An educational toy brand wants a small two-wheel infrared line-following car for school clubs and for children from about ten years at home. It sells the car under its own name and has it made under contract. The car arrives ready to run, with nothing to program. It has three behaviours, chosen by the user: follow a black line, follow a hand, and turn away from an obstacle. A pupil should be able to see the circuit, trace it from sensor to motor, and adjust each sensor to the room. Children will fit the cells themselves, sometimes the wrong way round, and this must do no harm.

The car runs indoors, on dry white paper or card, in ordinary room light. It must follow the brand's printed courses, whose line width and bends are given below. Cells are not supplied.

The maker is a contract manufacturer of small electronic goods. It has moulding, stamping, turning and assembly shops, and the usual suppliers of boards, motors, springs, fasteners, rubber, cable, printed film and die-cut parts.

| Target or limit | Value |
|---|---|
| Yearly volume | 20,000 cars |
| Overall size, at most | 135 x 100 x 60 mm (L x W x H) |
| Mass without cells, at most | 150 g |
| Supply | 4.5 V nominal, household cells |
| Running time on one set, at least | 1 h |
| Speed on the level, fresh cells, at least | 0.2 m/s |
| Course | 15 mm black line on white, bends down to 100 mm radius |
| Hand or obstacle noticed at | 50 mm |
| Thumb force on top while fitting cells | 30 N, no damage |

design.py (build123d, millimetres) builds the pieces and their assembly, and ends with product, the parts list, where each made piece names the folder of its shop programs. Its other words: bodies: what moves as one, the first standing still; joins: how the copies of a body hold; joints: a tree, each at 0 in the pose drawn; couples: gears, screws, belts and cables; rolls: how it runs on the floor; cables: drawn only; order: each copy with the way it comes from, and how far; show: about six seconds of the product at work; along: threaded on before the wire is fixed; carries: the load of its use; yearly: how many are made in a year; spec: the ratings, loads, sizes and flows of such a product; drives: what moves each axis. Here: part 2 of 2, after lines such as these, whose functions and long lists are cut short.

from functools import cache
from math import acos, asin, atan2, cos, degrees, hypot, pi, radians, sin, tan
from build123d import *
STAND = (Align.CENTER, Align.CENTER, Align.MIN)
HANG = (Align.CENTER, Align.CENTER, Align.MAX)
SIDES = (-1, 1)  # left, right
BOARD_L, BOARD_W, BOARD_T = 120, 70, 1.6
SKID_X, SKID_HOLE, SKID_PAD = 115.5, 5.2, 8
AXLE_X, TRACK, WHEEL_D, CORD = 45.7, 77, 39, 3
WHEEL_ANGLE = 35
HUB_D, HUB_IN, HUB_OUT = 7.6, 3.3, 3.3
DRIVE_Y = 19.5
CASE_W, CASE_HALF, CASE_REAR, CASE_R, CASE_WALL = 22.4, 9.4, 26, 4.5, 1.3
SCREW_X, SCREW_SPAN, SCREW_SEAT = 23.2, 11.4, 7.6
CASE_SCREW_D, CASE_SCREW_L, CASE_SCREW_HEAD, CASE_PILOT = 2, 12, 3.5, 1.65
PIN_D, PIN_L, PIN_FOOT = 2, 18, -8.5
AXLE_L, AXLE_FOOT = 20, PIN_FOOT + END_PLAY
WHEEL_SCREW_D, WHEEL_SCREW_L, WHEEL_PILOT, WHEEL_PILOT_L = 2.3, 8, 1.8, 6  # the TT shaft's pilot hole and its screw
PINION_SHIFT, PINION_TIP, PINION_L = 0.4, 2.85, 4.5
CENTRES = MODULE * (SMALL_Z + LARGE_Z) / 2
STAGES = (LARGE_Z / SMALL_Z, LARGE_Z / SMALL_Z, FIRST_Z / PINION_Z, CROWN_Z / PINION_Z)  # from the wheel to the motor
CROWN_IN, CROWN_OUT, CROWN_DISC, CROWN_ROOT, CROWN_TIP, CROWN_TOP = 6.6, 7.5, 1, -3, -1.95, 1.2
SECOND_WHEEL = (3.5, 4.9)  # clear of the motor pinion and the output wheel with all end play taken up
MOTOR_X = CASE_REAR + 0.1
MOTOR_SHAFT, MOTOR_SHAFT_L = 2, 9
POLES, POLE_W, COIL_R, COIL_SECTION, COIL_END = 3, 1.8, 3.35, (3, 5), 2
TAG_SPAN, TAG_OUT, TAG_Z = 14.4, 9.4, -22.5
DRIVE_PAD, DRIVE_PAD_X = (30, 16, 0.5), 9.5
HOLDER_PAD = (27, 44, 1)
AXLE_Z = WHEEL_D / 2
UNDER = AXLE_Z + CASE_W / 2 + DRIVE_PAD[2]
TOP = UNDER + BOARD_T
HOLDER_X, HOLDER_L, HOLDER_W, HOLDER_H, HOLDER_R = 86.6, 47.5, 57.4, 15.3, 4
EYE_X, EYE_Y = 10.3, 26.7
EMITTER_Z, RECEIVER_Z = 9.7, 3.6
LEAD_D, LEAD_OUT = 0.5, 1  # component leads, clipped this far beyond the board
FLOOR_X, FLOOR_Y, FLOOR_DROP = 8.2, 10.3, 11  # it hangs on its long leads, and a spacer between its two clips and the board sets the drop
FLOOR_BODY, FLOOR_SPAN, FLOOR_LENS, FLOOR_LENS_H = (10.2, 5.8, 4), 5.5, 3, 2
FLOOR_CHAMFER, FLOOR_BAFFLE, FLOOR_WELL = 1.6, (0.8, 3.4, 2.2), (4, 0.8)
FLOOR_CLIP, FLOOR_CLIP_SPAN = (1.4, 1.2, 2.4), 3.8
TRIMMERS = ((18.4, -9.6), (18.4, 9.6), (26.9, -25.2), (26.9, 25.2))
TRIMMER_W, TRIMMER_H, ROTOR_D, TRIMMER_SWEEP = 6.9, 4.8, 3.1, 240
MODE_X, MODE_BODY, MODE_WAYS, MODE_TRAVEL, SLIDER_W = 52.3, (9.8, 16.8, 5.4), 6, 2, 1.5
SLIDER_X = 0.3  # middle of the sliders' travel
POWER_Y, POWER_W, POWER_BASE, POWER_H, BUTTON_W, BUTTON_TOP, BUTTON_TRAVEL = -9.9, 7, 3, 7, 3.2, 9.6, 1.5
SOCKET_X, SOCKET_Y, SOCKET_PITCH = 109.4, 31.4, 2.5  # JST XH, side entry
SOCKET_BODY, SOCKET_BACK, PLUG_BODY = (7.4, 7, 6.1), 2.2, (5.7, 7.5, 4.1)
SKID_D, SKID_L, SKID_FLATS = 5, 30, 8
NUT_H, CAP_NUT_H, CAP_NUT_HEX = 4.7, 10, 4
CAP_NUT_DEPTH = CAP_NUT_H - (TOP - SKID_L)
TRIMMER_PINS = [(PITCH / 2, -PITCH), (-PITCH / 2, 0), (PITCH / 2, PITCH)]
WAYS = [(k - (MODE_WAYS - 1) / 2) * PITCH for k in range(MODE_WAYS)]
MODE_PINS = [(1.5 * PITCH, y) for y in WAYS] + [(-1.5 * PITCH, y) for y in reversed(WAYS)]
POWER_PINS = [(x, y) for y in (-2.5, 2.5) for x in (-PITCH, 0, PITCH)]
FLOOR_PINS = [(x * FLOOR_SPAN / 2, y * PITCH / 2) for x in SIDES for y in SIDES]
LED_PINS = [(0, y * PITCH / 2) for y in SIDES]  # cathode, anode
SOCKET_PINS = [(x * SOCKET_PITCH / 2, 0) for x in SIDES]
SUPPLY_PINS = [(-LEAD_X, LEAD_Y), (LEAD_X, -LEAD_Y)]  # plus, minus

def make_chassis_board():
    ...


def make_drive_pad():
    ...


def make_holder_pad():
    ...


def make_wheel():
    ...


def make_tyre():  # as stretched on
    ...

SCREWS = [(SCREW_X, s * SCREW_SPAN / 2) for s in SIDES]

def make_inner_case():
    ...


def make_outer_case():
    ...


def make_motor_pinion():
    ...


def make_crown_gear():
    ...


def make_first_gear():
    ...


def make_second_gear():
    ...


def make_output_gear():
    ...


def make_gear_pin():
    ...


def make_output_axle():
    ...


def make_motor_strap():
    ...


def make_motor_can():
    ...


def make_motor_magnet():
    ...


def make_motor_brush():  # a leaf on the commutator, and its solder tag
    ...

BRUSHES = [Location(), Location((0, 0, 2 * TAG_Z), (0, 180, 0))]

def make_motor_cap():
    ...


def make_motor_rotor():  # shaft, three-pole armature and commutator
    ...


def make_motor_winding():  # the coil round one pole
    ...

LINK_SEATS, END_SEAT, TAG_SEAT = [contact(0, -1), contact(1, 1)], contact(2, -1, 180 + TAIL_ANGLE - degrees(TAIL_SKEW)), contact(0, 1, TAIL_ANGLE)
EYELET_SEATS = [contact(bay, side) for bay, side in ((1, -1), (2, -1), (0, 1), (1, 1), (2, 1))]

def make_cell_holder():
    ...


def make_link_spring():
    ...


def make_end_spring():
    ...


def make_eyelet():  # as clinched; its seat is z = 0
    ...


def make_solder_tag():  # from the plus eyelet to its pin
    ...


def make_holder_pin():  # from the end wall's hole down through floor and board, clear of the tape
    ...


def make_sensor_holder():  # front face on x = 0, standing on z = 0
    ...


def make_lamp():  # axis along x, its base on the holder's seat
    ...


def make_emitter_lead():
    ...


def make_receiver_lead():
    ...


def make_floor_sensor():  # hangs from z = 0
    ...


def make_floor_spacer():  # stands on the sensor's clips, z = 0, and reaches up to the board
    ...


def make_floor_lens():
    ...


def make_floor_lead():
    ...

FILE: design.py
# ---------------------------------------------------------------- trimmers, switches, sockets


def make_trimmer():
    with BuildPart() as body:
        Box(TRIMMER_W, TRIMMER_W, TRIMMER_H, align=STAND)
        fillet(body.edges().filter_by(Axis.Z), 0.2)
        with Locations([(TRIMMER_W / 2, s * 1.5) for s in SIDES]):  # grooves in the rear face
            Box(0.6, 1, TRIMMER_H - 0.8, align=STAND, mode=Mode.SUBTRACT)
        with BuildSketch(Plane.XY.offset(TRIMMER_H)):  # scale, and the dot at lead 1
            with PolarLocations(2.3, 11, 45, 270, endpoint=True):
                Rectangle(0.9, 0.25)
            with Locations((2.4, -2.4)):
                Circle(0.35)
        extrude(amount=-0.2, mode=Mode.SUBTRACT)
        with Locations((0, 0, TRIMMER_H)):
            Cylinder(ROTOR_D / 2 + 0.05, 2, align=HANG, mode=Mode.SUBTRACT)
        with Locations((0, 0, 1.95)):  # room of the wiper
            Cylinder(2.05, 1.1, align=STAND, mode=Mode.SUBTRACT)
            Cylinder(2.9, 1.1, TRIMMER_SWEEP + 30, rotation=(0, 0, 165 - TRIMMER_SWEEP / 2), align=(None, None, Align.MIN), mode=Mode.SUBTRACT)
        with Locations(TRIMMER_PINS):
            Cylinder(LEAD_D / 2, BOARD_T + LEAD_OUT, align=HANG)
    return body.part


def make_trimmer_rotor():
    with BuildPart() as rotor:
        with Locations((0, 0, 2)):
            Cylinder(2, 1, align=STAND)
            Cylinder(2.8, 1, 30, rotation=(0, 0, 165), align=(None, None, Align.MIN))  # wiper
            Cylinder(ROTOR_D / 2, TRIMMER_H - 2, align=STAND)
        with Locations((0, 0, TRIMMER_H)):  # cross slot
            Box(2.6, 0.6, 0.9, align=HANG, mode=Mode.SUBTRACT)
            Box(0.6, 2.6, 0.9, align=HANG, mode=Mode.SUBTRACT)
    return rotor.part


def make_mode_switch():
    length, width, height = MODE_BODY
    with BuildPart() as body:
        Box(*MODE_BODY, align=STAND)
        fillet(body.edges().filter_by(Axis.Z), 0.3)
        with Locations([(SLIDER_X, y, height) for y in WAYS]):
            Box(SLIDER_W + MODE_TRAVEL, SLIDER_W + 0.1, 1.5, align=HANG, mode=Mode.SUBTRACT)
        with Locations([(SLIDER_X, y, height - 1.15) for y in WAYS]):  # runways of the sliders' feet
            Box(SLIDER_W + 3 * MODE_TRAVEL + 0.2, SLIDER_W + 0.5, 1.1, align=HANG, mode=Mode.SUBTRACT)
        with Locations((SLIDER_X, -width / 2, height)):  # notch at way 1
            Box(3.6, 0.8, height - 1.2, align=HANG, mode=Mode.SUBTRACT)
        with Locations((SLIDER_X, -width / 2, height / 2 + 0.3)):  # window of the base's catch
            Box(2.6, 1.8, 2, mode=Mode.SUBTRACT)
        with Locations(MODE_PINS):
            Box(0.3, 0.6, BOARD_T + LEAD_OUT, align=HANG)
    return body.part


def make_mode_slider():
    with BuildPart() as slider:
        with Locations((0, 0, MODE_BODY[2] - 1.2)):
            Box(SLIDER_W + 2 * MODE_TRAVEL, SLIDER_W + 0.4, 1, align=HANG)
            Box(SLIDER_W, SLIDER_W, 2.5, align=STAND)
        chamfer(slider.edges().group_by(Axis.Z)[-1], 0.2)
    return slider.part


def make_power_base():
    with BuildPart() as base:
        Box(POWER_W, POWER_W, POWER_BASE, align=STAND)
        fillet(base.edges().filter_by(Axis.Z), 0.5)
        with Locations([(s * POWER_W / 2, 0, POWER_BASE) for s in SIDES]):  # the cover's loops lie here, over a catch
            Box(1, 3, 2.4, align=HANG, mode=Mode.SUBTRACT)
        with Locations([(s * (POWER_W / 2 - 0.3), 0, POWER_BASE - 0.4) for s in SIDES]):
            Box(0.4, 1.4, 1.3, align=HANG)
        with Locations(POWER_PINS):
            Box(0.6, 0.3, BOARD_T + LEAD_OUT, align=HANG)
    return base.part


def make_power_cover():
    with BuildPart() as cover:
        with Locations((0, 0, POWER_BASE)):
            Box(POWER_W, POWER_W, POWER_H - POWER_BASE, align=STAND)
        fillet(cover.edges().filter_by(Axis.Z), 0.5)
        fillet(cover.edges().group_by(Axis.Z)[-1], 0.3)
        with Locations([(s * (POWER_W / 2 - 0.25), 0, POWER_BASE) for s in SIDES]):
            Box(0.5, 3, 2.4, align=HANG)
        with Locations((0, 0, POWER_BASE - 0.4)):
            Box(POWER_W, 1.4, 1.3, align=HANG, mode=Mode.SUBTRACT)
        with Locations((0, 0, POWER_BASE)):
            Box(BUTTON_W + 1.2, BUTTON_W + 1.2, BUTTON_TRAVEL + 1, align=STAND, mode=Mode.SUBTRACT)
            Box(BUTTON_W + 0.1, BUTTON_W + 0.1, POWER_H, align=STAND, mode=Mode.SUBTRACT)
    return cover.part


def make_power_button():
    foot = POWER_BASE + BUTTON_TRAVEL
    with BuildPart() as button:
        with Locations((0, 0, foot)):
            Box(BUTTON_W + 1, BUTTON_W + 1, 1, align=STAND)
            Box(BUTTON_W, BUTTON_W, BUTTON_TOP - foot, align=STAND)
        chamfer(button.edges().group_by(Axis.Z)[-1], 0.2)
        with Locations([(s * BUTTON_W / 2, 0, BUTTON_TOP - 1.2) for s in SIDES]):  # notches for a cap
            Box(0.6, 1.8, 1, align=HANG, mode=Mode.SUBTRACT)
    return button.part


PLUG_SEAT = SOCKET_BACK + 1.5
PLUG_Z = -SOCKET_BODY[2] / 2


def make_motor_socket():  # hangs from z = 0, mouth toward +y
    with BuildPart() as socket:
        with Locations((0, SOCKET_BACK + SOCKET_BODY[1] / 2)):
            Box(*SOCKET_BODY, align=HANG)
        with Locations([(s * (SOCKET_BODY[0] / 2 - 0.4), SOCKET_BACK / 2) for s in SIDES]):  # cheeks beside the pins
            Box(0.8, SOCKET_BACK, SOCKET_BODY[2] - 1, align=HANG)
        with Locations((0, PLUG_SEAT + PLUG_BODY[1] / 2, PLUG_Z)):
            Box(PLUG_BODY[0] + 0.1, PLUG_BODY[1], PLUG_BODY[2] - 0.04, mode=Mode.SUBTRACT)
        with Locations([(s * 2, PLUG_SEAT + PLUG_BODY[1] / 2, PLUG_Z) for s in SIDES]):  # keyways
            Box(1, PLUG_BODY[1], SOCKET_BODY[2], align=HANG, mode=Mode.SUBTRACT)
        with Locations([(x, 0, PLUG_Z - 0.3) for x, _ in SOCKET_PINS]):
            Box(0.6, 0.6, BOARD_T + 1.6 * LEAD_OUT - PLUG_Z + 0.3, align=STAND)
            Box(0.6, PLUG_SEAT + 4, 0.6, align=(Align.CENTER, Align.MIN, Align.MIN))
    return socket.part


def make_motor_plug():
    with BuildPart() as plug:
        with Locations((0, PLUG_SEAT + PLUG_BODY[1] / 2, PLUG_Z)):
            Box(*PLUG_BODY)
        chamfer(plug.faces().sort_by(Axis.Y)[0].edges(), 0.3)
        with Locations([(s * 2, PLUG_SEAT + PLUG_BODY[1] / 2 + 0.5, PLUG_Z) for s in SIDES]):  # keys
            Box(0.8, PLUG_BODY[1] - 1, PLUG_BODY[2] / 2 + 0.7, align=HANG)
        with Locations((0, PLUG_SEAT + PLUG_BODY[1] - 0.4, PLUG_Z)):  # grip
            Box(SOCKET_BODY[0], 0.8, PLUG_BODY[2])
        with Locations([(x, PLUG_SEAT, PLUG_Z) for x, _ in SOCKET_PINS]):
            Box(0.6, 9, 0.6, mode=Mode.SUBTRACT)
    return plug.part


# ---------------------------------------------------------------- screws and nuts


def pan_screw(diameter, length, head_d, head_h, tip, flange=None):
    with BuildPart() as screw:
        Cylinder(head_d / 2, head_h, align=STAND)
        fillet(screw.edges().group_by(Axis.Z)[-1], 0.6 * head_h)
        if flange:
            Cylinder(flange / 2, 0.5, align=STAND)
        Cylinder(diameter / 2, length, align=HANG)
        chamfer(screw.edges().group_by(Axis.Z)[0], tip)
        for plane in (Plane.XZ, Plane.YZ):  # cross recess
            with BuildSketch(plane):
                Polygon((-0.08 * head_d, 0.3 * head_h), (0.08 * head_d, 0.3 * head_h), (0.28 * head_d, head_h), (-0.28 * head_d, head_h), align=None)
            extrude(amount=0.06 * head_d, both=True, mode=Mode.SUBTRACT)
    return screw.part


def make_case_screw():
    return pan_screw(CASE_SCREW_D, CASE_SCREW_L, CASE_SCREW_HEAD, 1.5, 0.6)


def make_wheel_screw():
    return pan_screw(WHEEL_SCREW_D, WHEEL_SCREW_L, 4, 1.9, 0.4, flange=5.6)


def make_skid_screw():
    return pan_screw(SKID_D, SKID_L, 9.5, 3.7, 0.6)


def hexagon(height):
    with BuildPart() as blank:
        Cylinder(SKID_FLATS / 2 + 0.7, height, align=STAND)
        chamfer(blank.edges().filter_by(GeomType.CIRCLE), 0.7)
        with BuildSketch():
            RegularPolygon(SKID_FLATS / 2, 6, major_radius=False)
        extrude(amount=height, mode=Mode.INTERSECT)
    return blank.part


def make_skid_nut():
    with BuildPart() as nut:
        add(hexagon(NUT_H))
        Cylinder(SKID_D / 2, NUT_H, align=STAND, mode=Mode.SUBTRACT)
    return nut.part


def make_cap_nut():
    dome = SKID_FLATS / 2 - 0.2
    with BuildPart() as nut:
        with BuildSketch(Plane.XZ):
            with BuildLine():
                Polyline((0, CAP_NUT_H), (0, CAP_NUT_HEX), (dome, CAP_NUT_HEX), (dome, CAP_NUT_H - dome))
                RadiusArc((dome, CAP_NUT_H - dome), (0, CAP_NUT_H), -dome)
            make_face()
        revolve(axis=Axis.Z)
        add(hexagon(CAP_NUT_HEX))
        Cylinder(SKID_D / 2, CAP_NUT_DEPTH, align=STAND, mode=Mode.SUBTRACT)
        Cone(SKID_D / 2 + 0.5, SKID_D / 2, 0.4, align=STAND, mode=Mode.SUBTRACT)
    return nut.part


# ---------------------------------------------------------------- places

DRIVES = [Location((AXLE_X, s * DRIVE_Y, AXLE_Z), (-90 * s, 0, 0)) for s in SIDES]  # one gear motor is the other turned over
MOTORS = [drive * Plane((MOTOR_X, 0, 0), x_dir=(0, -1, 0), z_dir=(-1, 0, 0)).location for drive in DRIVES]
WHEELS = [drive * Location((0, 0, TRACK / 2 - DRIVE_Y), WHEEL_ANGLE) for drive in DRIVES]
SECOND_ANGLE = -STAGES[0] * WHEEL_ANGLE
FIRST_ANGLE = -STAGES[1] * SECOND_ANGLE
CROWN_ANGLE = -STAGES[2] * FIRST_ANGLE
ROTOR_ANGLE = -STAGES[3] * CROWN_ANGLE
HOLDER = Location((HOLDER_X, 0, TOP + HOLDER_PAD[2]))
EYES = [Location((EYE_X, s * EYE_Y, TOP)) for s in SIDES]
FLOOR_SENSORS = [Location((FLOOR_X, s * FLOOR_Y, UNDER - FLOOR_DROP)) for s in SIDES]
SOCKETS = [Location((SOCKET_X, s * SOCKET_Y, UNDER), 90 + 90 * s) for s in SIDES]
POWER = Location((SKID_X, POWER_Y, TOP))
SLIDERS = [(MODE_X + SLIDER_X + MODE_TRAVEL / 2, y, TOP) for y in WAYS]

if __name__ == "__main__":
    piece = cache(lambda make: make())
    assembly = Compound(children=[
        Location((0, 0, UNDER)) * make_chassis_board(),  # Chassis board-1
        *[Location((AXLE_X + DRIVE_PAD_X, s * DRIVE_Y, UNDER - DRIVE_PAD[2])) * piece(make_drive_pad) for s in SIDES],  # Drive pad
        *[at * Rot(180, 0, 0) * piece(make_inner_case) for at in DRIVES],  # Inner case
        *[at * piece(make_outer_case) for at in DRIVES],  # Outer case
        *[at * Pos(CENTRES, 0, PIN_FOOT) * piece(make_gear_pin) for at in DRIVES],  # Gear pin
        *[at * Pos(0, 0, AXLE_FOOT) * piece(make_output_axle) for at in DRIVES],  # Output axle
        *[at * Location((CENTRES, 0, 0), CROWN_ANGLE) * piece(make_crown_gear) for at in DRIVES],  # Crown gear
        *[at * Rot(0, 0, FIRST_ANGLE + 180) * piece(make_first_gear) for at in DRIVES],  # First gear
        *[at * Location((CENTRES, 0, 0), SECOND_ANGLE) * piece(make_second_gear) for at in DRIVES],  # Second gear
        *[at * Rot(0, 0, WHEEL_ANGLE) * piece(make_output_gear) for at in DRIVES],  # Output gear
        *[at * Pos(x, y, SCREW_SEAT) * piece(make_case_screw) for at in DRIVES for x, y in SCREWS],  # Case screw
        *[at * piece(make_motor_strap) for at in DRIVES],  # Motor strap
        *[at * piece(make_motor_can) for at in MOTORS],  # Motor can
        *[at * Rot(0, 0, turn) * piece(make_motor_magnet) for at in MOTORS for turn in (0, 180)],  # Motor magnet
        *[at * piece(make_motor_cap) for at in MOTORS],  # Motor cap
        *[at * place * piece(make_motor_brush) for at in MOTORS for place in BRUSHES],  # Motor brush
        *[at * piece(make_motor_rotor) for at in MOTORS],  # Motor rotor
        *[at * Rot(0, 0, k * 360 / POLES) * piece(make_motor_winding) for at in MOTORS for k in range(POLES)],  # Motor winding
        *[at * Location((0, 0, MOTOR_SHAFT_L - PINION_L), ROTOR_ANGLE + 90) * piece(make_motor_pinion) for at in MOTORS],  # Motor pinion
        *[at * piece(make_wheel) for at in WHEELS],  # Wheel
        *[at * piece(make_tyre) for at in WHEELS],  # Tyre
        *[at * Pos(0, 0, HUB_OUT) * piece(make_wheel_screw) for at in WHEELS],  # Wheel screw
        Location((HOLDER_X, 0, TOP)) * make_holder_pad(),  # Holder pad-1
        HOLDER * make_cell_holder(),  # Cell holder-1
        *[HOLDER * seat * piece(make_link_spring) for seat in LINK_SEATS],  # Link spring
        HOLDER * END_SEAT * make_end_spring(),  # End spring-1
        HOLDER * TAG_SEAT * make_solder_tag(),  # Solder tag-1
        *[HOLDER * seat * piece(make_eyelet) for seat in EYELET_SEATS],  # Eyelet
        *[HOLDER * Location((x, y, 0), turn) * piece(make_holder_pin) for (x, y), turn in zip(SUPPLY_PINS, (0, 180))],  # Holder pin
        *[at * piece(make_sensor_holder) for at in EYES],  # Sensor holder
        *[at * Pos(0, 0, EMITTER_Z) * piece(make_lamp) for at in EYES],  # Emitter
        *[at * Pos(0, y, EMITTER_Z) * piece(make_emitter_lead) for at in EYES for _, y in LED_PINS],  # Emitter lead
        *[at * Pos(0, 0, RECEIVER_Z) * piece(make_lamp) for at in EYES],  # Receiver
        *[at * Pos(0, y, RECEIVER_Z) * piece(make_receiver_lead) for at in EYES for _, y in LED_PINS],  # Receiver lead
        *[at * Pos(0, 0, FLOOR_CLIP[2]) * piece(make_floor_spacer) for at in FLOOR_SENSORS],  # Floor spacer
        *[at * piece(make_floor_sensor) for at in FLOOR_SENSORS],  # Floor sensor
        *[at * Pos(-FLOOR_SPAN / 2, 0, -FLOOR_BODY[2]) * piece(make_floor_lens) for at in FLOOR_SENSORS],  # Floor emitter lens
        *[at * Pos(FLOOR_SPAN / 2, 0, -FLOOR_BODY[2]) * piece(make_floor_lens) for at in FLOOR_SENSORS],  # Floor receiver lens
        *[at * Pos(x, y, -FLOOR_WELL[1]) * piece(make_floor_lead) for at in FLOOR_SENSORS for x, y in FLOOR_PINS],  # Floor sensor lead
        *[Location((x, y, TOP)) * piece(make_trimmer) for x, y in TRIMMERS],  # Trimmer
        *[Location((x, y, TOP)) * piece(make_trimmer_rotor) for x, y in TRIMMERS],  # Trimmer rotor
        Location((MODE_X, 0, TOP)) * make_mode_switch(),  # Mode switch-1
        *[Location(at) * piece(make_mode_slider) for at in SLIDERS],  # Mode slider
        POWER * make_power_base(),  # Power switch-1
        POWER * make_power_cover(),  # Power switch cover-1
        POWER * make_power_button(),  # Power button-1
        *[at * piece(make_motor_socket) for at in SOCKETS],  # Motor socket
        *[at * piece(make_motor_plug) for at in SOCKETS],  # Motor plug
        Location((SKID_X, 0, TOP), 20) * make_skid_screw(),  # Skid screw-1
        Location((SKID_X, 0, UNDER - NUT_H)) * make_skid_nut(),  # Skid nut-1
        Location((SKID_X, 0, CAP_NUT_H), (180, 0, 0)) * make_cap_nut(),  # Cap nut-1
    ])

# ---------------------------------------------------------------- product

GEAR_MOTOR = "TT gear motor 1:48, 3-6 V, at 6 V 200 rpm and 0.08 N m at 1 A stalled, 10 mm shaft on one side"
CELL_HOLDER = "battery holder 3 x AA (UM-3x3), 4.5 V, with two solder pins, ordered with a rib beside each plus contact"
EMITTER = "infrared LED 5 mm without flange, 940 nm, 50 mA"
RECEIVER = "infrared phototransistor 5 mm without flange, 940 nm"
FLOOR_SENSOR = "reflective infrared sensor TCRT5000L, long leads"
TRIMMER = "trimmer potentiometer 3362P, 10 kilohm"
MODE_SWITCH = "DIP slide switch, 6 ways, 2.54 pitch, 24 V 25 mA"
POWER_SWITCH = "PCB latching push switch 7 x 7, two poles, 30 V 0.1 A"
NAMES = ("left", "right")
UP, DOWN, FORWARD = [0, 0, 1], [0, 0, -1], [-1, 0, 0]
AXLE = [0, -1, 0]  # a positive turn drives forward


def made(folder, material, finish, **more):
    return {"folder": folder, "material": material, "finish": finish, **more}


def bought(name, material, finish, grams, **more):
    return {"bought": name, "material": material, "finish": finish, "grams": grams, **more}


def tapping(diameter, pitch, length):
    return [{"male": True, "d": diameter, "pitch": -pitch, "from": [0, 0, 0], "to": [0, 0, -length]}]


def copies(name, count, first=1):
    return [f"{name}-{k}" for k in range(first, first + count)]


def pair(name, n):
    """The two copies that belong to side n."""
    return copies(name, 2, 2 * n - 1)


def point(place, *local):
    return [round(v, 2) for v in (place * Pos(*local)).position]


def put(names, way=None, travel=20, **more):
    return {"put": [names] if isinstance(names, str) else names, **({"from": way, "travel": travel} if way else {}), **more}


bodies, joints, couples, joins, order, cables = {"frame": ["Chassis board-1"]}, [], [], [], [], []

# Gear motors, bought complete: rotor, crown gear, two compound gears and the wheel turn together
for n, (name, side, drive, motor) in enumerate(zip(NAMES, SIDES, DRIVES, MOTORS), 1):
    out, windings = [0, side, 0], copies("Motor winding", POLES, POLES * (n - 1) + 1)
    train = {f"{name} wheel": ([f"Output gear-{n}", f"Output axle-{n}", f"Wheel-{n}", f"Tyre-{n}", f"Wheel screw-{n}"], point(drive, 0, 0, CASE_HALF), AXLE),
             f"{name} second gear": ([f"Second gear-{n}"], point(drive, CENTRES, 0, SECOND_WHEEL[1]), AXLE),
             f"{name} first gear": ([f"First gear-{n}"], point(drive, 0, 0, 0), AXLE),
             f"{name} crown gear": ([f"Crown gear-{n}"], point(drive, CENTRES, 0, CROWN_TIP), AXLE),
             f"{name} rotor": ([f"Motor rotor-{n}", f"Motor pinion-{n}", *windings], point(motor, 0, 0, 0), [side, 0, 0])}
    for body, (members, at, axis) in train.items():
        bodies[body] = members
        joints.append({"name": body, "type": "hinge", "on": "frame", "moves": body, "at": at, "axis": axis})
    shafts, gears = list(train), [f"{gear}-{n}" for gear in ("Output gear", "Second gear", "First gear", "Crown gear", "Motor pinion")]
    couples += [{"follows": shafts[k + 1], "drive": shafts[k], "ratio": -ratio, "between": [gears[k + 1], gears[k]]} for k, ratio in enumerate(STAGES)]
    joins += [[f"Drive pad-{n}", part, "glue"] for part in ("Chassis board-1", f"Inner case-{n}", f"Outer case-{n}")]  # all pads are self-adhesive tape
    gear_motor = [f"{part}-{n}" for part in ("Inner case", "Outer case", "Gear pin", "Output axle", "Motor strap", "Motor can", "Motor cap", "Motor rotor")]
    gear_motor += [*gears, *windings, *pair("Case screw", n), *pair("Motor magnet", n), *pair("Motor brush", n)]
    order += [
        {"group": f"{name} road wheel", "steps": [put(f"Wheel-{n}"), put(f"Tyre-{n}", out, 10)]},
        {"group": f"{name} drive", "steps": [  # the wheel is screwed on first, so that no driver pushes on the tape
            put(gear_motor), put(f"@{name} road wheel", out), put(f"Wheel screw-{n}", out), put(f"Drive pad-{n}", UP, 5)]},
        {"group": f"{name} forward sensor", "steps": [
            put(f"Sensor holder-{n}"), put([f"Receiver-{n}", *pair("Receiver lead", n)], FORWARD), put([f"Emitter-{n}", *pair("Emitter lead", n)], FORWARD)]},
        {"group": f"{name} floor sensor", "steps": [
            put([f"Floor sensor-{n}", f"Floor emitter lens-{n}", f"Floor receiver lens-{n}", *copies("Floor sensor lead", 4, 4 * n - 3)]), put(f"Floor spacer-{n}", UP)]}]
    joins += [[part, "Chassis board-1", "solder"] for part in (*pair("Emitter lead", n), *pair("Receiver lead", n), f"Motor socket-{n}", *copies("Floor sensor lead", 4, 4 * n - 3))]
    joins.append([f"Motor plug-{n}", f"Motor socket-{n}", "press"])  # a friction lock that pulls out by hand

# Controls that are set by hand
for n, (x, y) in enumerate(TRIMMERS, 1):
    name = f"trimmer {n}"
    bodies[name] = [f"Trimmer rotor-{n}"]
    joints.append({"name": name, "type": "hinge", "on": "frame", "moves": name, "at": [x, y, TOP + TRIMMER_H], "axis": UP,
                   "range": [-TRIMMER_SWEEP / 2, TRIMMER_SWEEP / 2], "holds_by": [f"Trimmer rotor-{n}", f"Trimmer-{n}"]})
    joins.append([f"Trimmer-{n}", "Chassis board-1", "solder"])
for n, (x, y, z) in enumerate(SLIDERS, 1):
    name = f"mode {n}"
    bodies[name] = [f"Mode slider-{n}"]
    joints.append({"name": name, "type": "slide", "on": "frame", "moves": name, "at": [x, y, z + MODE_BODY[2]], "axis": FORWARD,
                   "range": [0, MODE_TRAVEL], "holds_by": [f"Mode slider-{n}", "Mode switch-1"]})
bodies["power"] = ["Power button-1"]
joints.append({"name": "power", "type": "slide", "on": "frame", "moves": "power", "at": point(POWER, 0, 0, POWER_H), "axis": DOWN,
               "range": [0, BUTTON_TRAVEL], "holds_by": ["Power button-1", "Power switch cover-1"]})
joins += [["Mode switch-1", "Chassis board-1", "solder"], ["Power switch-1", "Chassis board-1", "solder"],
          ["Holder pad-1", "Chassis board-1", "glue"], ["Holder pad-1", "Cell holder-1", "glue"]]
joins += [[pin, "Chassis board-1", "solder"] for pin in copies("Holder pin", 2)]

order += [
    {"group": "holder", "steps": [
        put(["Cell holder-1", *copies("Link spring", 2), "End spring-1", "Solder tag-1", *copies("Eyelet", len(EYELET_SEATS)), *copies("Holder pin", 2)]),
        put("Holder pad-1", DOWN, 5)]},
    put("Chassis board-1"),
    *[put([f"Trimmer-{n}", f"Trimmer rotor-{n}"], UP) for n in range(1, len(TRIMMERS) + 1)],
    put(["Mode switch-1", *copies("Mode slider", MODE_WAYS)], UP),
    put(["Power switch-1", "Power switch cover-1", "Power button-1"], UP),
    *[put(f"@{name} forward sensor", UP) for name in NAMES],
    *[put(f"@{name} floor sensor", DOWN) for name in NAMES],
    put(copies("Motor socket", 2), DOWN),
    put("@holder", UP),  # its pins enter the board 2.6 before the tape lands, and are soldered from below
    *[put(f"@{name} drive", DOWN, 30) for name in NAMES],  # a jig on the board's waist holds the two shafts in line
    *[put(f"Motor plug-{n}", [0, -side, 0], 8) for n, side in enumerate(SIDES, 1)],
    put("Skid screw-1", UP, 40), put("Skid nut-1", DOWN, 35), put("Cap nut-1", DOWN, 15)]  # the cap nut is run home on the tip, which locks it

# Supply: three AA cells in series, 4.5 V, which the user puts in; 0.6 A running, 1.2 A at the start or with both motors stalled.
#   Plus: holder pin J1.1, resetting fuse F1 (holds 0.75 A, trips at 1.5 A), P-channel MOSFETs Q10 and Q9 (4 A, source to source), rail VCC. Minus: holder pin J1.2, rail GND.
#   Power switch SW2 is the only stop: it carries the 45 uA of their gate resistor, and Q9 cuts everything. Q10 blocks cells that are put in the wrong way round.
# Left motor, 0.2 A running and 0.5 A stalled: resetting fuse F2 (2 ohms, holds 0.2 A, trips at 0.4 A), B772 Q4 (3 A, 10 to 21 mA of base current) with driver Q1 and diode D6, socket J2, plug, red and black lead.
# Right motor, the same: resetting fuse F3, B772 Q3 with driver Q2 and diode D7, socket J3, plug, red and black lead. No brakes or encoders.
#   Against an obstacle the tyres slip at about 0.012 N m, so a motor stalls only while its wheel is held.
# Floor sensors D8 + Q7, D9 + Q8 and forward sensors D4 + Q5, D5 + Q6 are soldered to the board: 20 mA an emitter, one comparator of U1 and one trimmer each.
#   With the obstacle ways closed, a diode lets the right forward sensor keep the right motor running, so that a wall ahead never stops both.
for side in SIDES:
    mouth = side * (SOCKET_Y - PLUG_SEAT - PLUG_BODY[1])
    tag_x, tag_y = AXLE_X + MOTOR_X - TAG_Z, side * (DRIVE_Y - TAG_OUT)
    for lead, colour, up in ((-side, "red", -1), (side, "black", 1)):  # red goes to the lower tag on both sides
        x, tag_z = SOCKET_X + lead * SOCKET_PITCH / 2, AXLE_Z + up * TAG_SPAN / 2
        way = [([x + 1.5, side * 11, UNDER - 7.5], [0.2, -0.6 * side, -0.8]), ([x, side * 4.5, UNDER - 13.5], [-0.8, -0.55 * side, -0.2])] if lead > 0 else [
            ([x - 1.5, side * 10.5, UNDER - 6], [-0.3, -0.8 * side, -0.5])]  # the rear lead of each plug hangs in a loop
        way += [([tag_x + 6.5, side * (5 - 2 * lead), tag_z - 2 * up], [-1, 0, 0.5 * up]), ([tag_x, tag_y, tag_z], [0, side, 0])]
        cables.append({"d": 1.3, "finish": f"{colour} plastic", "through": [["frame", [x, mouth, UNDER + PLUG_Z], [0, -side, 0]], *[["frame", *step] for step in way]]})

product = {
    "name": "Two-wheel infrared line-following car",
    "yearly": 20000,
    "pieces": {
        "Chassis board": made("chassis_board", "FR4", "green mask"),
        "Drive pad": made("drive_pad", "foam", "black foam"),
        "Holder pad": made("holder_pad", "foam", "black foam"),
        "Wheel": made("wheel", "ABS", "#f7d308 plastic"),
        "Sensor holder": made("sensor_holder", "PA6", "black plastic"),
        "Floor spacer": made("floor_spacer", "PA6", "black plastic"),
        "Tyre": bought("O-ring 32 x 3, NBR 70, stretched on as a tyre", "rubber NBR", "black rubber", 1),
        "Wheel screw": bought(f"flange-head tapping screw for plastics {WHEEL_SCREW_D} x {WHEEL_SCREW_L}", "steel", "nickel", 0.4, threads=tapping(WHEEL_SCREW_D, 0.9, WHEEL_SCREW_L)),
        "Inner case": bought(GEAR_MOTOR, "ABS", "#f7d308 plastic", 3.4),
        "Outer case": bought(GEAR_MOTOR, "ABS", "#f7d308 plastic", 3.1),
        "Motor pinion": bought(GEAR_MOTOR, "acetal (POM)", "white plastic", 0.1),
        "Crown gear": bought(GEAR_MOTOR, "PA6", "white plastic", 0.3),
        "First gear": bought(GEAR_MOTOR, "acetal (POM)", "white plastic", 1),
        "Second gear": bought(GEAR_MOTOR, "PA6", "white plastic", 0.4),
        "Output gear": bought(GEAR_MOTOR, "acetal (POM)", "white plastic", 0.8),
        "Output axle": bought(GEAR_MOTOR, "steel", "steel", 0.5),
        "Gear pin": bought(GEAR_MOTOR, "steel", "steel", 0.44),
        "Case screw": bought(GEAR_MOTOR, "steel", "nickel", 0.35, threads=tapping(CASE_SCREW_D, 0.8, CASE_SCREW_L)),
        "Motor strap": bought(GEAR_MOTOR, "TPU", "clear", 0.6, flexible=True),
        "Motor can": bought(GEAR_MOTOR, "steel", "zinc steel", 5.2),
        "Motor magnet": bought(GEAR_MOTOR, "ferrite", "dark grey plastic", 1.9),
        "Motor cap": bought(GEAR_MOTOR, "PA6", "grey plastic", 0.9),
        "Motor brush": bought(GEAR_MOTOR, "phosphor bronze", "brass", 0.06),
        "Motor rotor": bought(GEAR_MOTOR, "steel", "steel", 5),
        "Motor winding": bought(GEAR_MOTOR, "copper", "copper", 0.7),
        "Cell holder": bought(CELL_HOLDER, "ABS", "black plastic", 7.5),
        "Link spring": bought(CELL_HOLDER, "spring steel", "nickel", 0.2, flexible=True),
        "End spring": bought(CELL_HOLDER, "spring steel", "nickel", 0.2, flexible=True),
        "Solder tag": bought(CELL_HOLDER, "brass", "brass", 0.1),
        "Eyelet": bought(CELL_HOLDER, "brass", "brass", 0.1),
        "Holder pin": bought(CELL_HOLDER, "brass", "nickel", 0.04),
        "Emitter": bought(EMITTER, "epoxy", "clear", 0.2),
        "Emitter lead": bought(EMITTER, "steel", "zinc steel", 0.05, set=True),
        "Receiver": bought(RECEIVER, "epoxy", "black plastic", 0.2),
        "Receiver lead": bought(RECEIVER, "steel", "zinc steel", 0.03, set=True),
        "Floor sensor": bought(FLOOR_SENSOR, "PC", "black plastic", 0.3),
        "Floor emitter lens": bought(FLOOR_SENSOR, "epoxy", "#2f62c8 plastic", 0.02),
        "Floor receiver lens": bought(FLOOR_SENSOR, "epoxy", "black plastic", 0.02),
        "Floor sensor lead": bought(FLOOR_SENSOR, "steel", "zinc steel", 0.03),
        "Trimmer": bought(TRIMMER, "PBT", "#2278e0 plastic", 0.4),
        "Trimmer rotor": bought(TRIMMER, "PA6", "white plastic", 0.05),
        "Mode switch": bought(MODE_SWITCH, "PBT", "#e0303a plastic", 1.2),
        "Mode slider": bought(MODE_SWITCH, "PBT", "white plastic", 0.03),
        "Power switch": bought(POWER_SWITCH, "PA6", "dark grey plastic", 0.35),
        "Power switch cover": bought(POWER_SWITCH, "PA6", "white plastic", 0.2),
        "Power button": bought(POWER_SWITCH, "acetal", "#2a96ee plastic", 0.08),
        "Motor socket": bought("JST XH socket, 2 pins, side entry, 3 A", "PA6", "white plastic", 0.35),
        "Motor plug": bought("JST XH plug, 2 pins, 3 A", "PA6", "white plastic", 0.25),
        "Skid screw": {"bought": f"ISO7045 M{SKID_D}x{SKID_L}", "finish": "nickel"},
        "Skid nut": {"bought": f"ISO4032 M{SKID_D}", "finish": "nickel"},
        "Cap nut": bought("cap nut M5, high form, 7.2 deep", "steel", "nickel", 2.2,
                          threads=[{"male": False, "d": SKID_D, "pitch": 0.8, "from": [0, 0, 0], "to": [0, 0, CAP_NUT_DEPTH]}]),
    },
    "bodies": bodies,
    "joins": joins,
    "joints": joints,
    "couples": couples,
    "drives": [{"joint": f"{name} wheel", "by": [f"Motor can-{n}", f"Motor rotor-{n}"], "rated": 0.015, "peak": 0.041, "speed": 900, "brake": False} for n, name in enumerate(NAMES, 1)],
    "rolls": {"along": FORWARD, "wheels": [[f"{name} wheel", f"Tyre-{n}"] for n, name in enumerate(NAMES, 1)]},
    "cables": cables,
    "order": order,
    "carries": [{"on": ["Cell holder-1"], "newtons": 0.7}],  # three alkaline cells
    "show": [
        {"move": {"mode 1": MODE_TRAVEL, "mode 2": MODE_TRAVEL}, "seconds": 0.5},  # Track
        {"move": {"power": BUTTON_TRAVEL}, "seconds": 0.4},  # it latches a little short of the full stroke
        {"light": True, "seconds": 0.2},
        {"move": {"trimmer 1": 60, "trimmer 2": 60}, "seconds": 0.6},
        {"move": {"roll": 150}, "seconds": 1.6},
        {"move": {"mode 1": 0, "mode 2": 0, "mode 3": MODE_TRAVEL, "mode 4": MODE_TRAVEL}, "seconds": 0.5},  # Follow
        {"move": {"trimmer 3": -60, "trimmer 4": -60}, "seconds": 0.6},
        {"move": {"roll": 300}, "seconds": 1.6},
    ],
    "spec": {"size": [BOARD_L, 88, 49], "grams": 120, "volts": 4.5},  # the mass, without cells, is an estimate
}
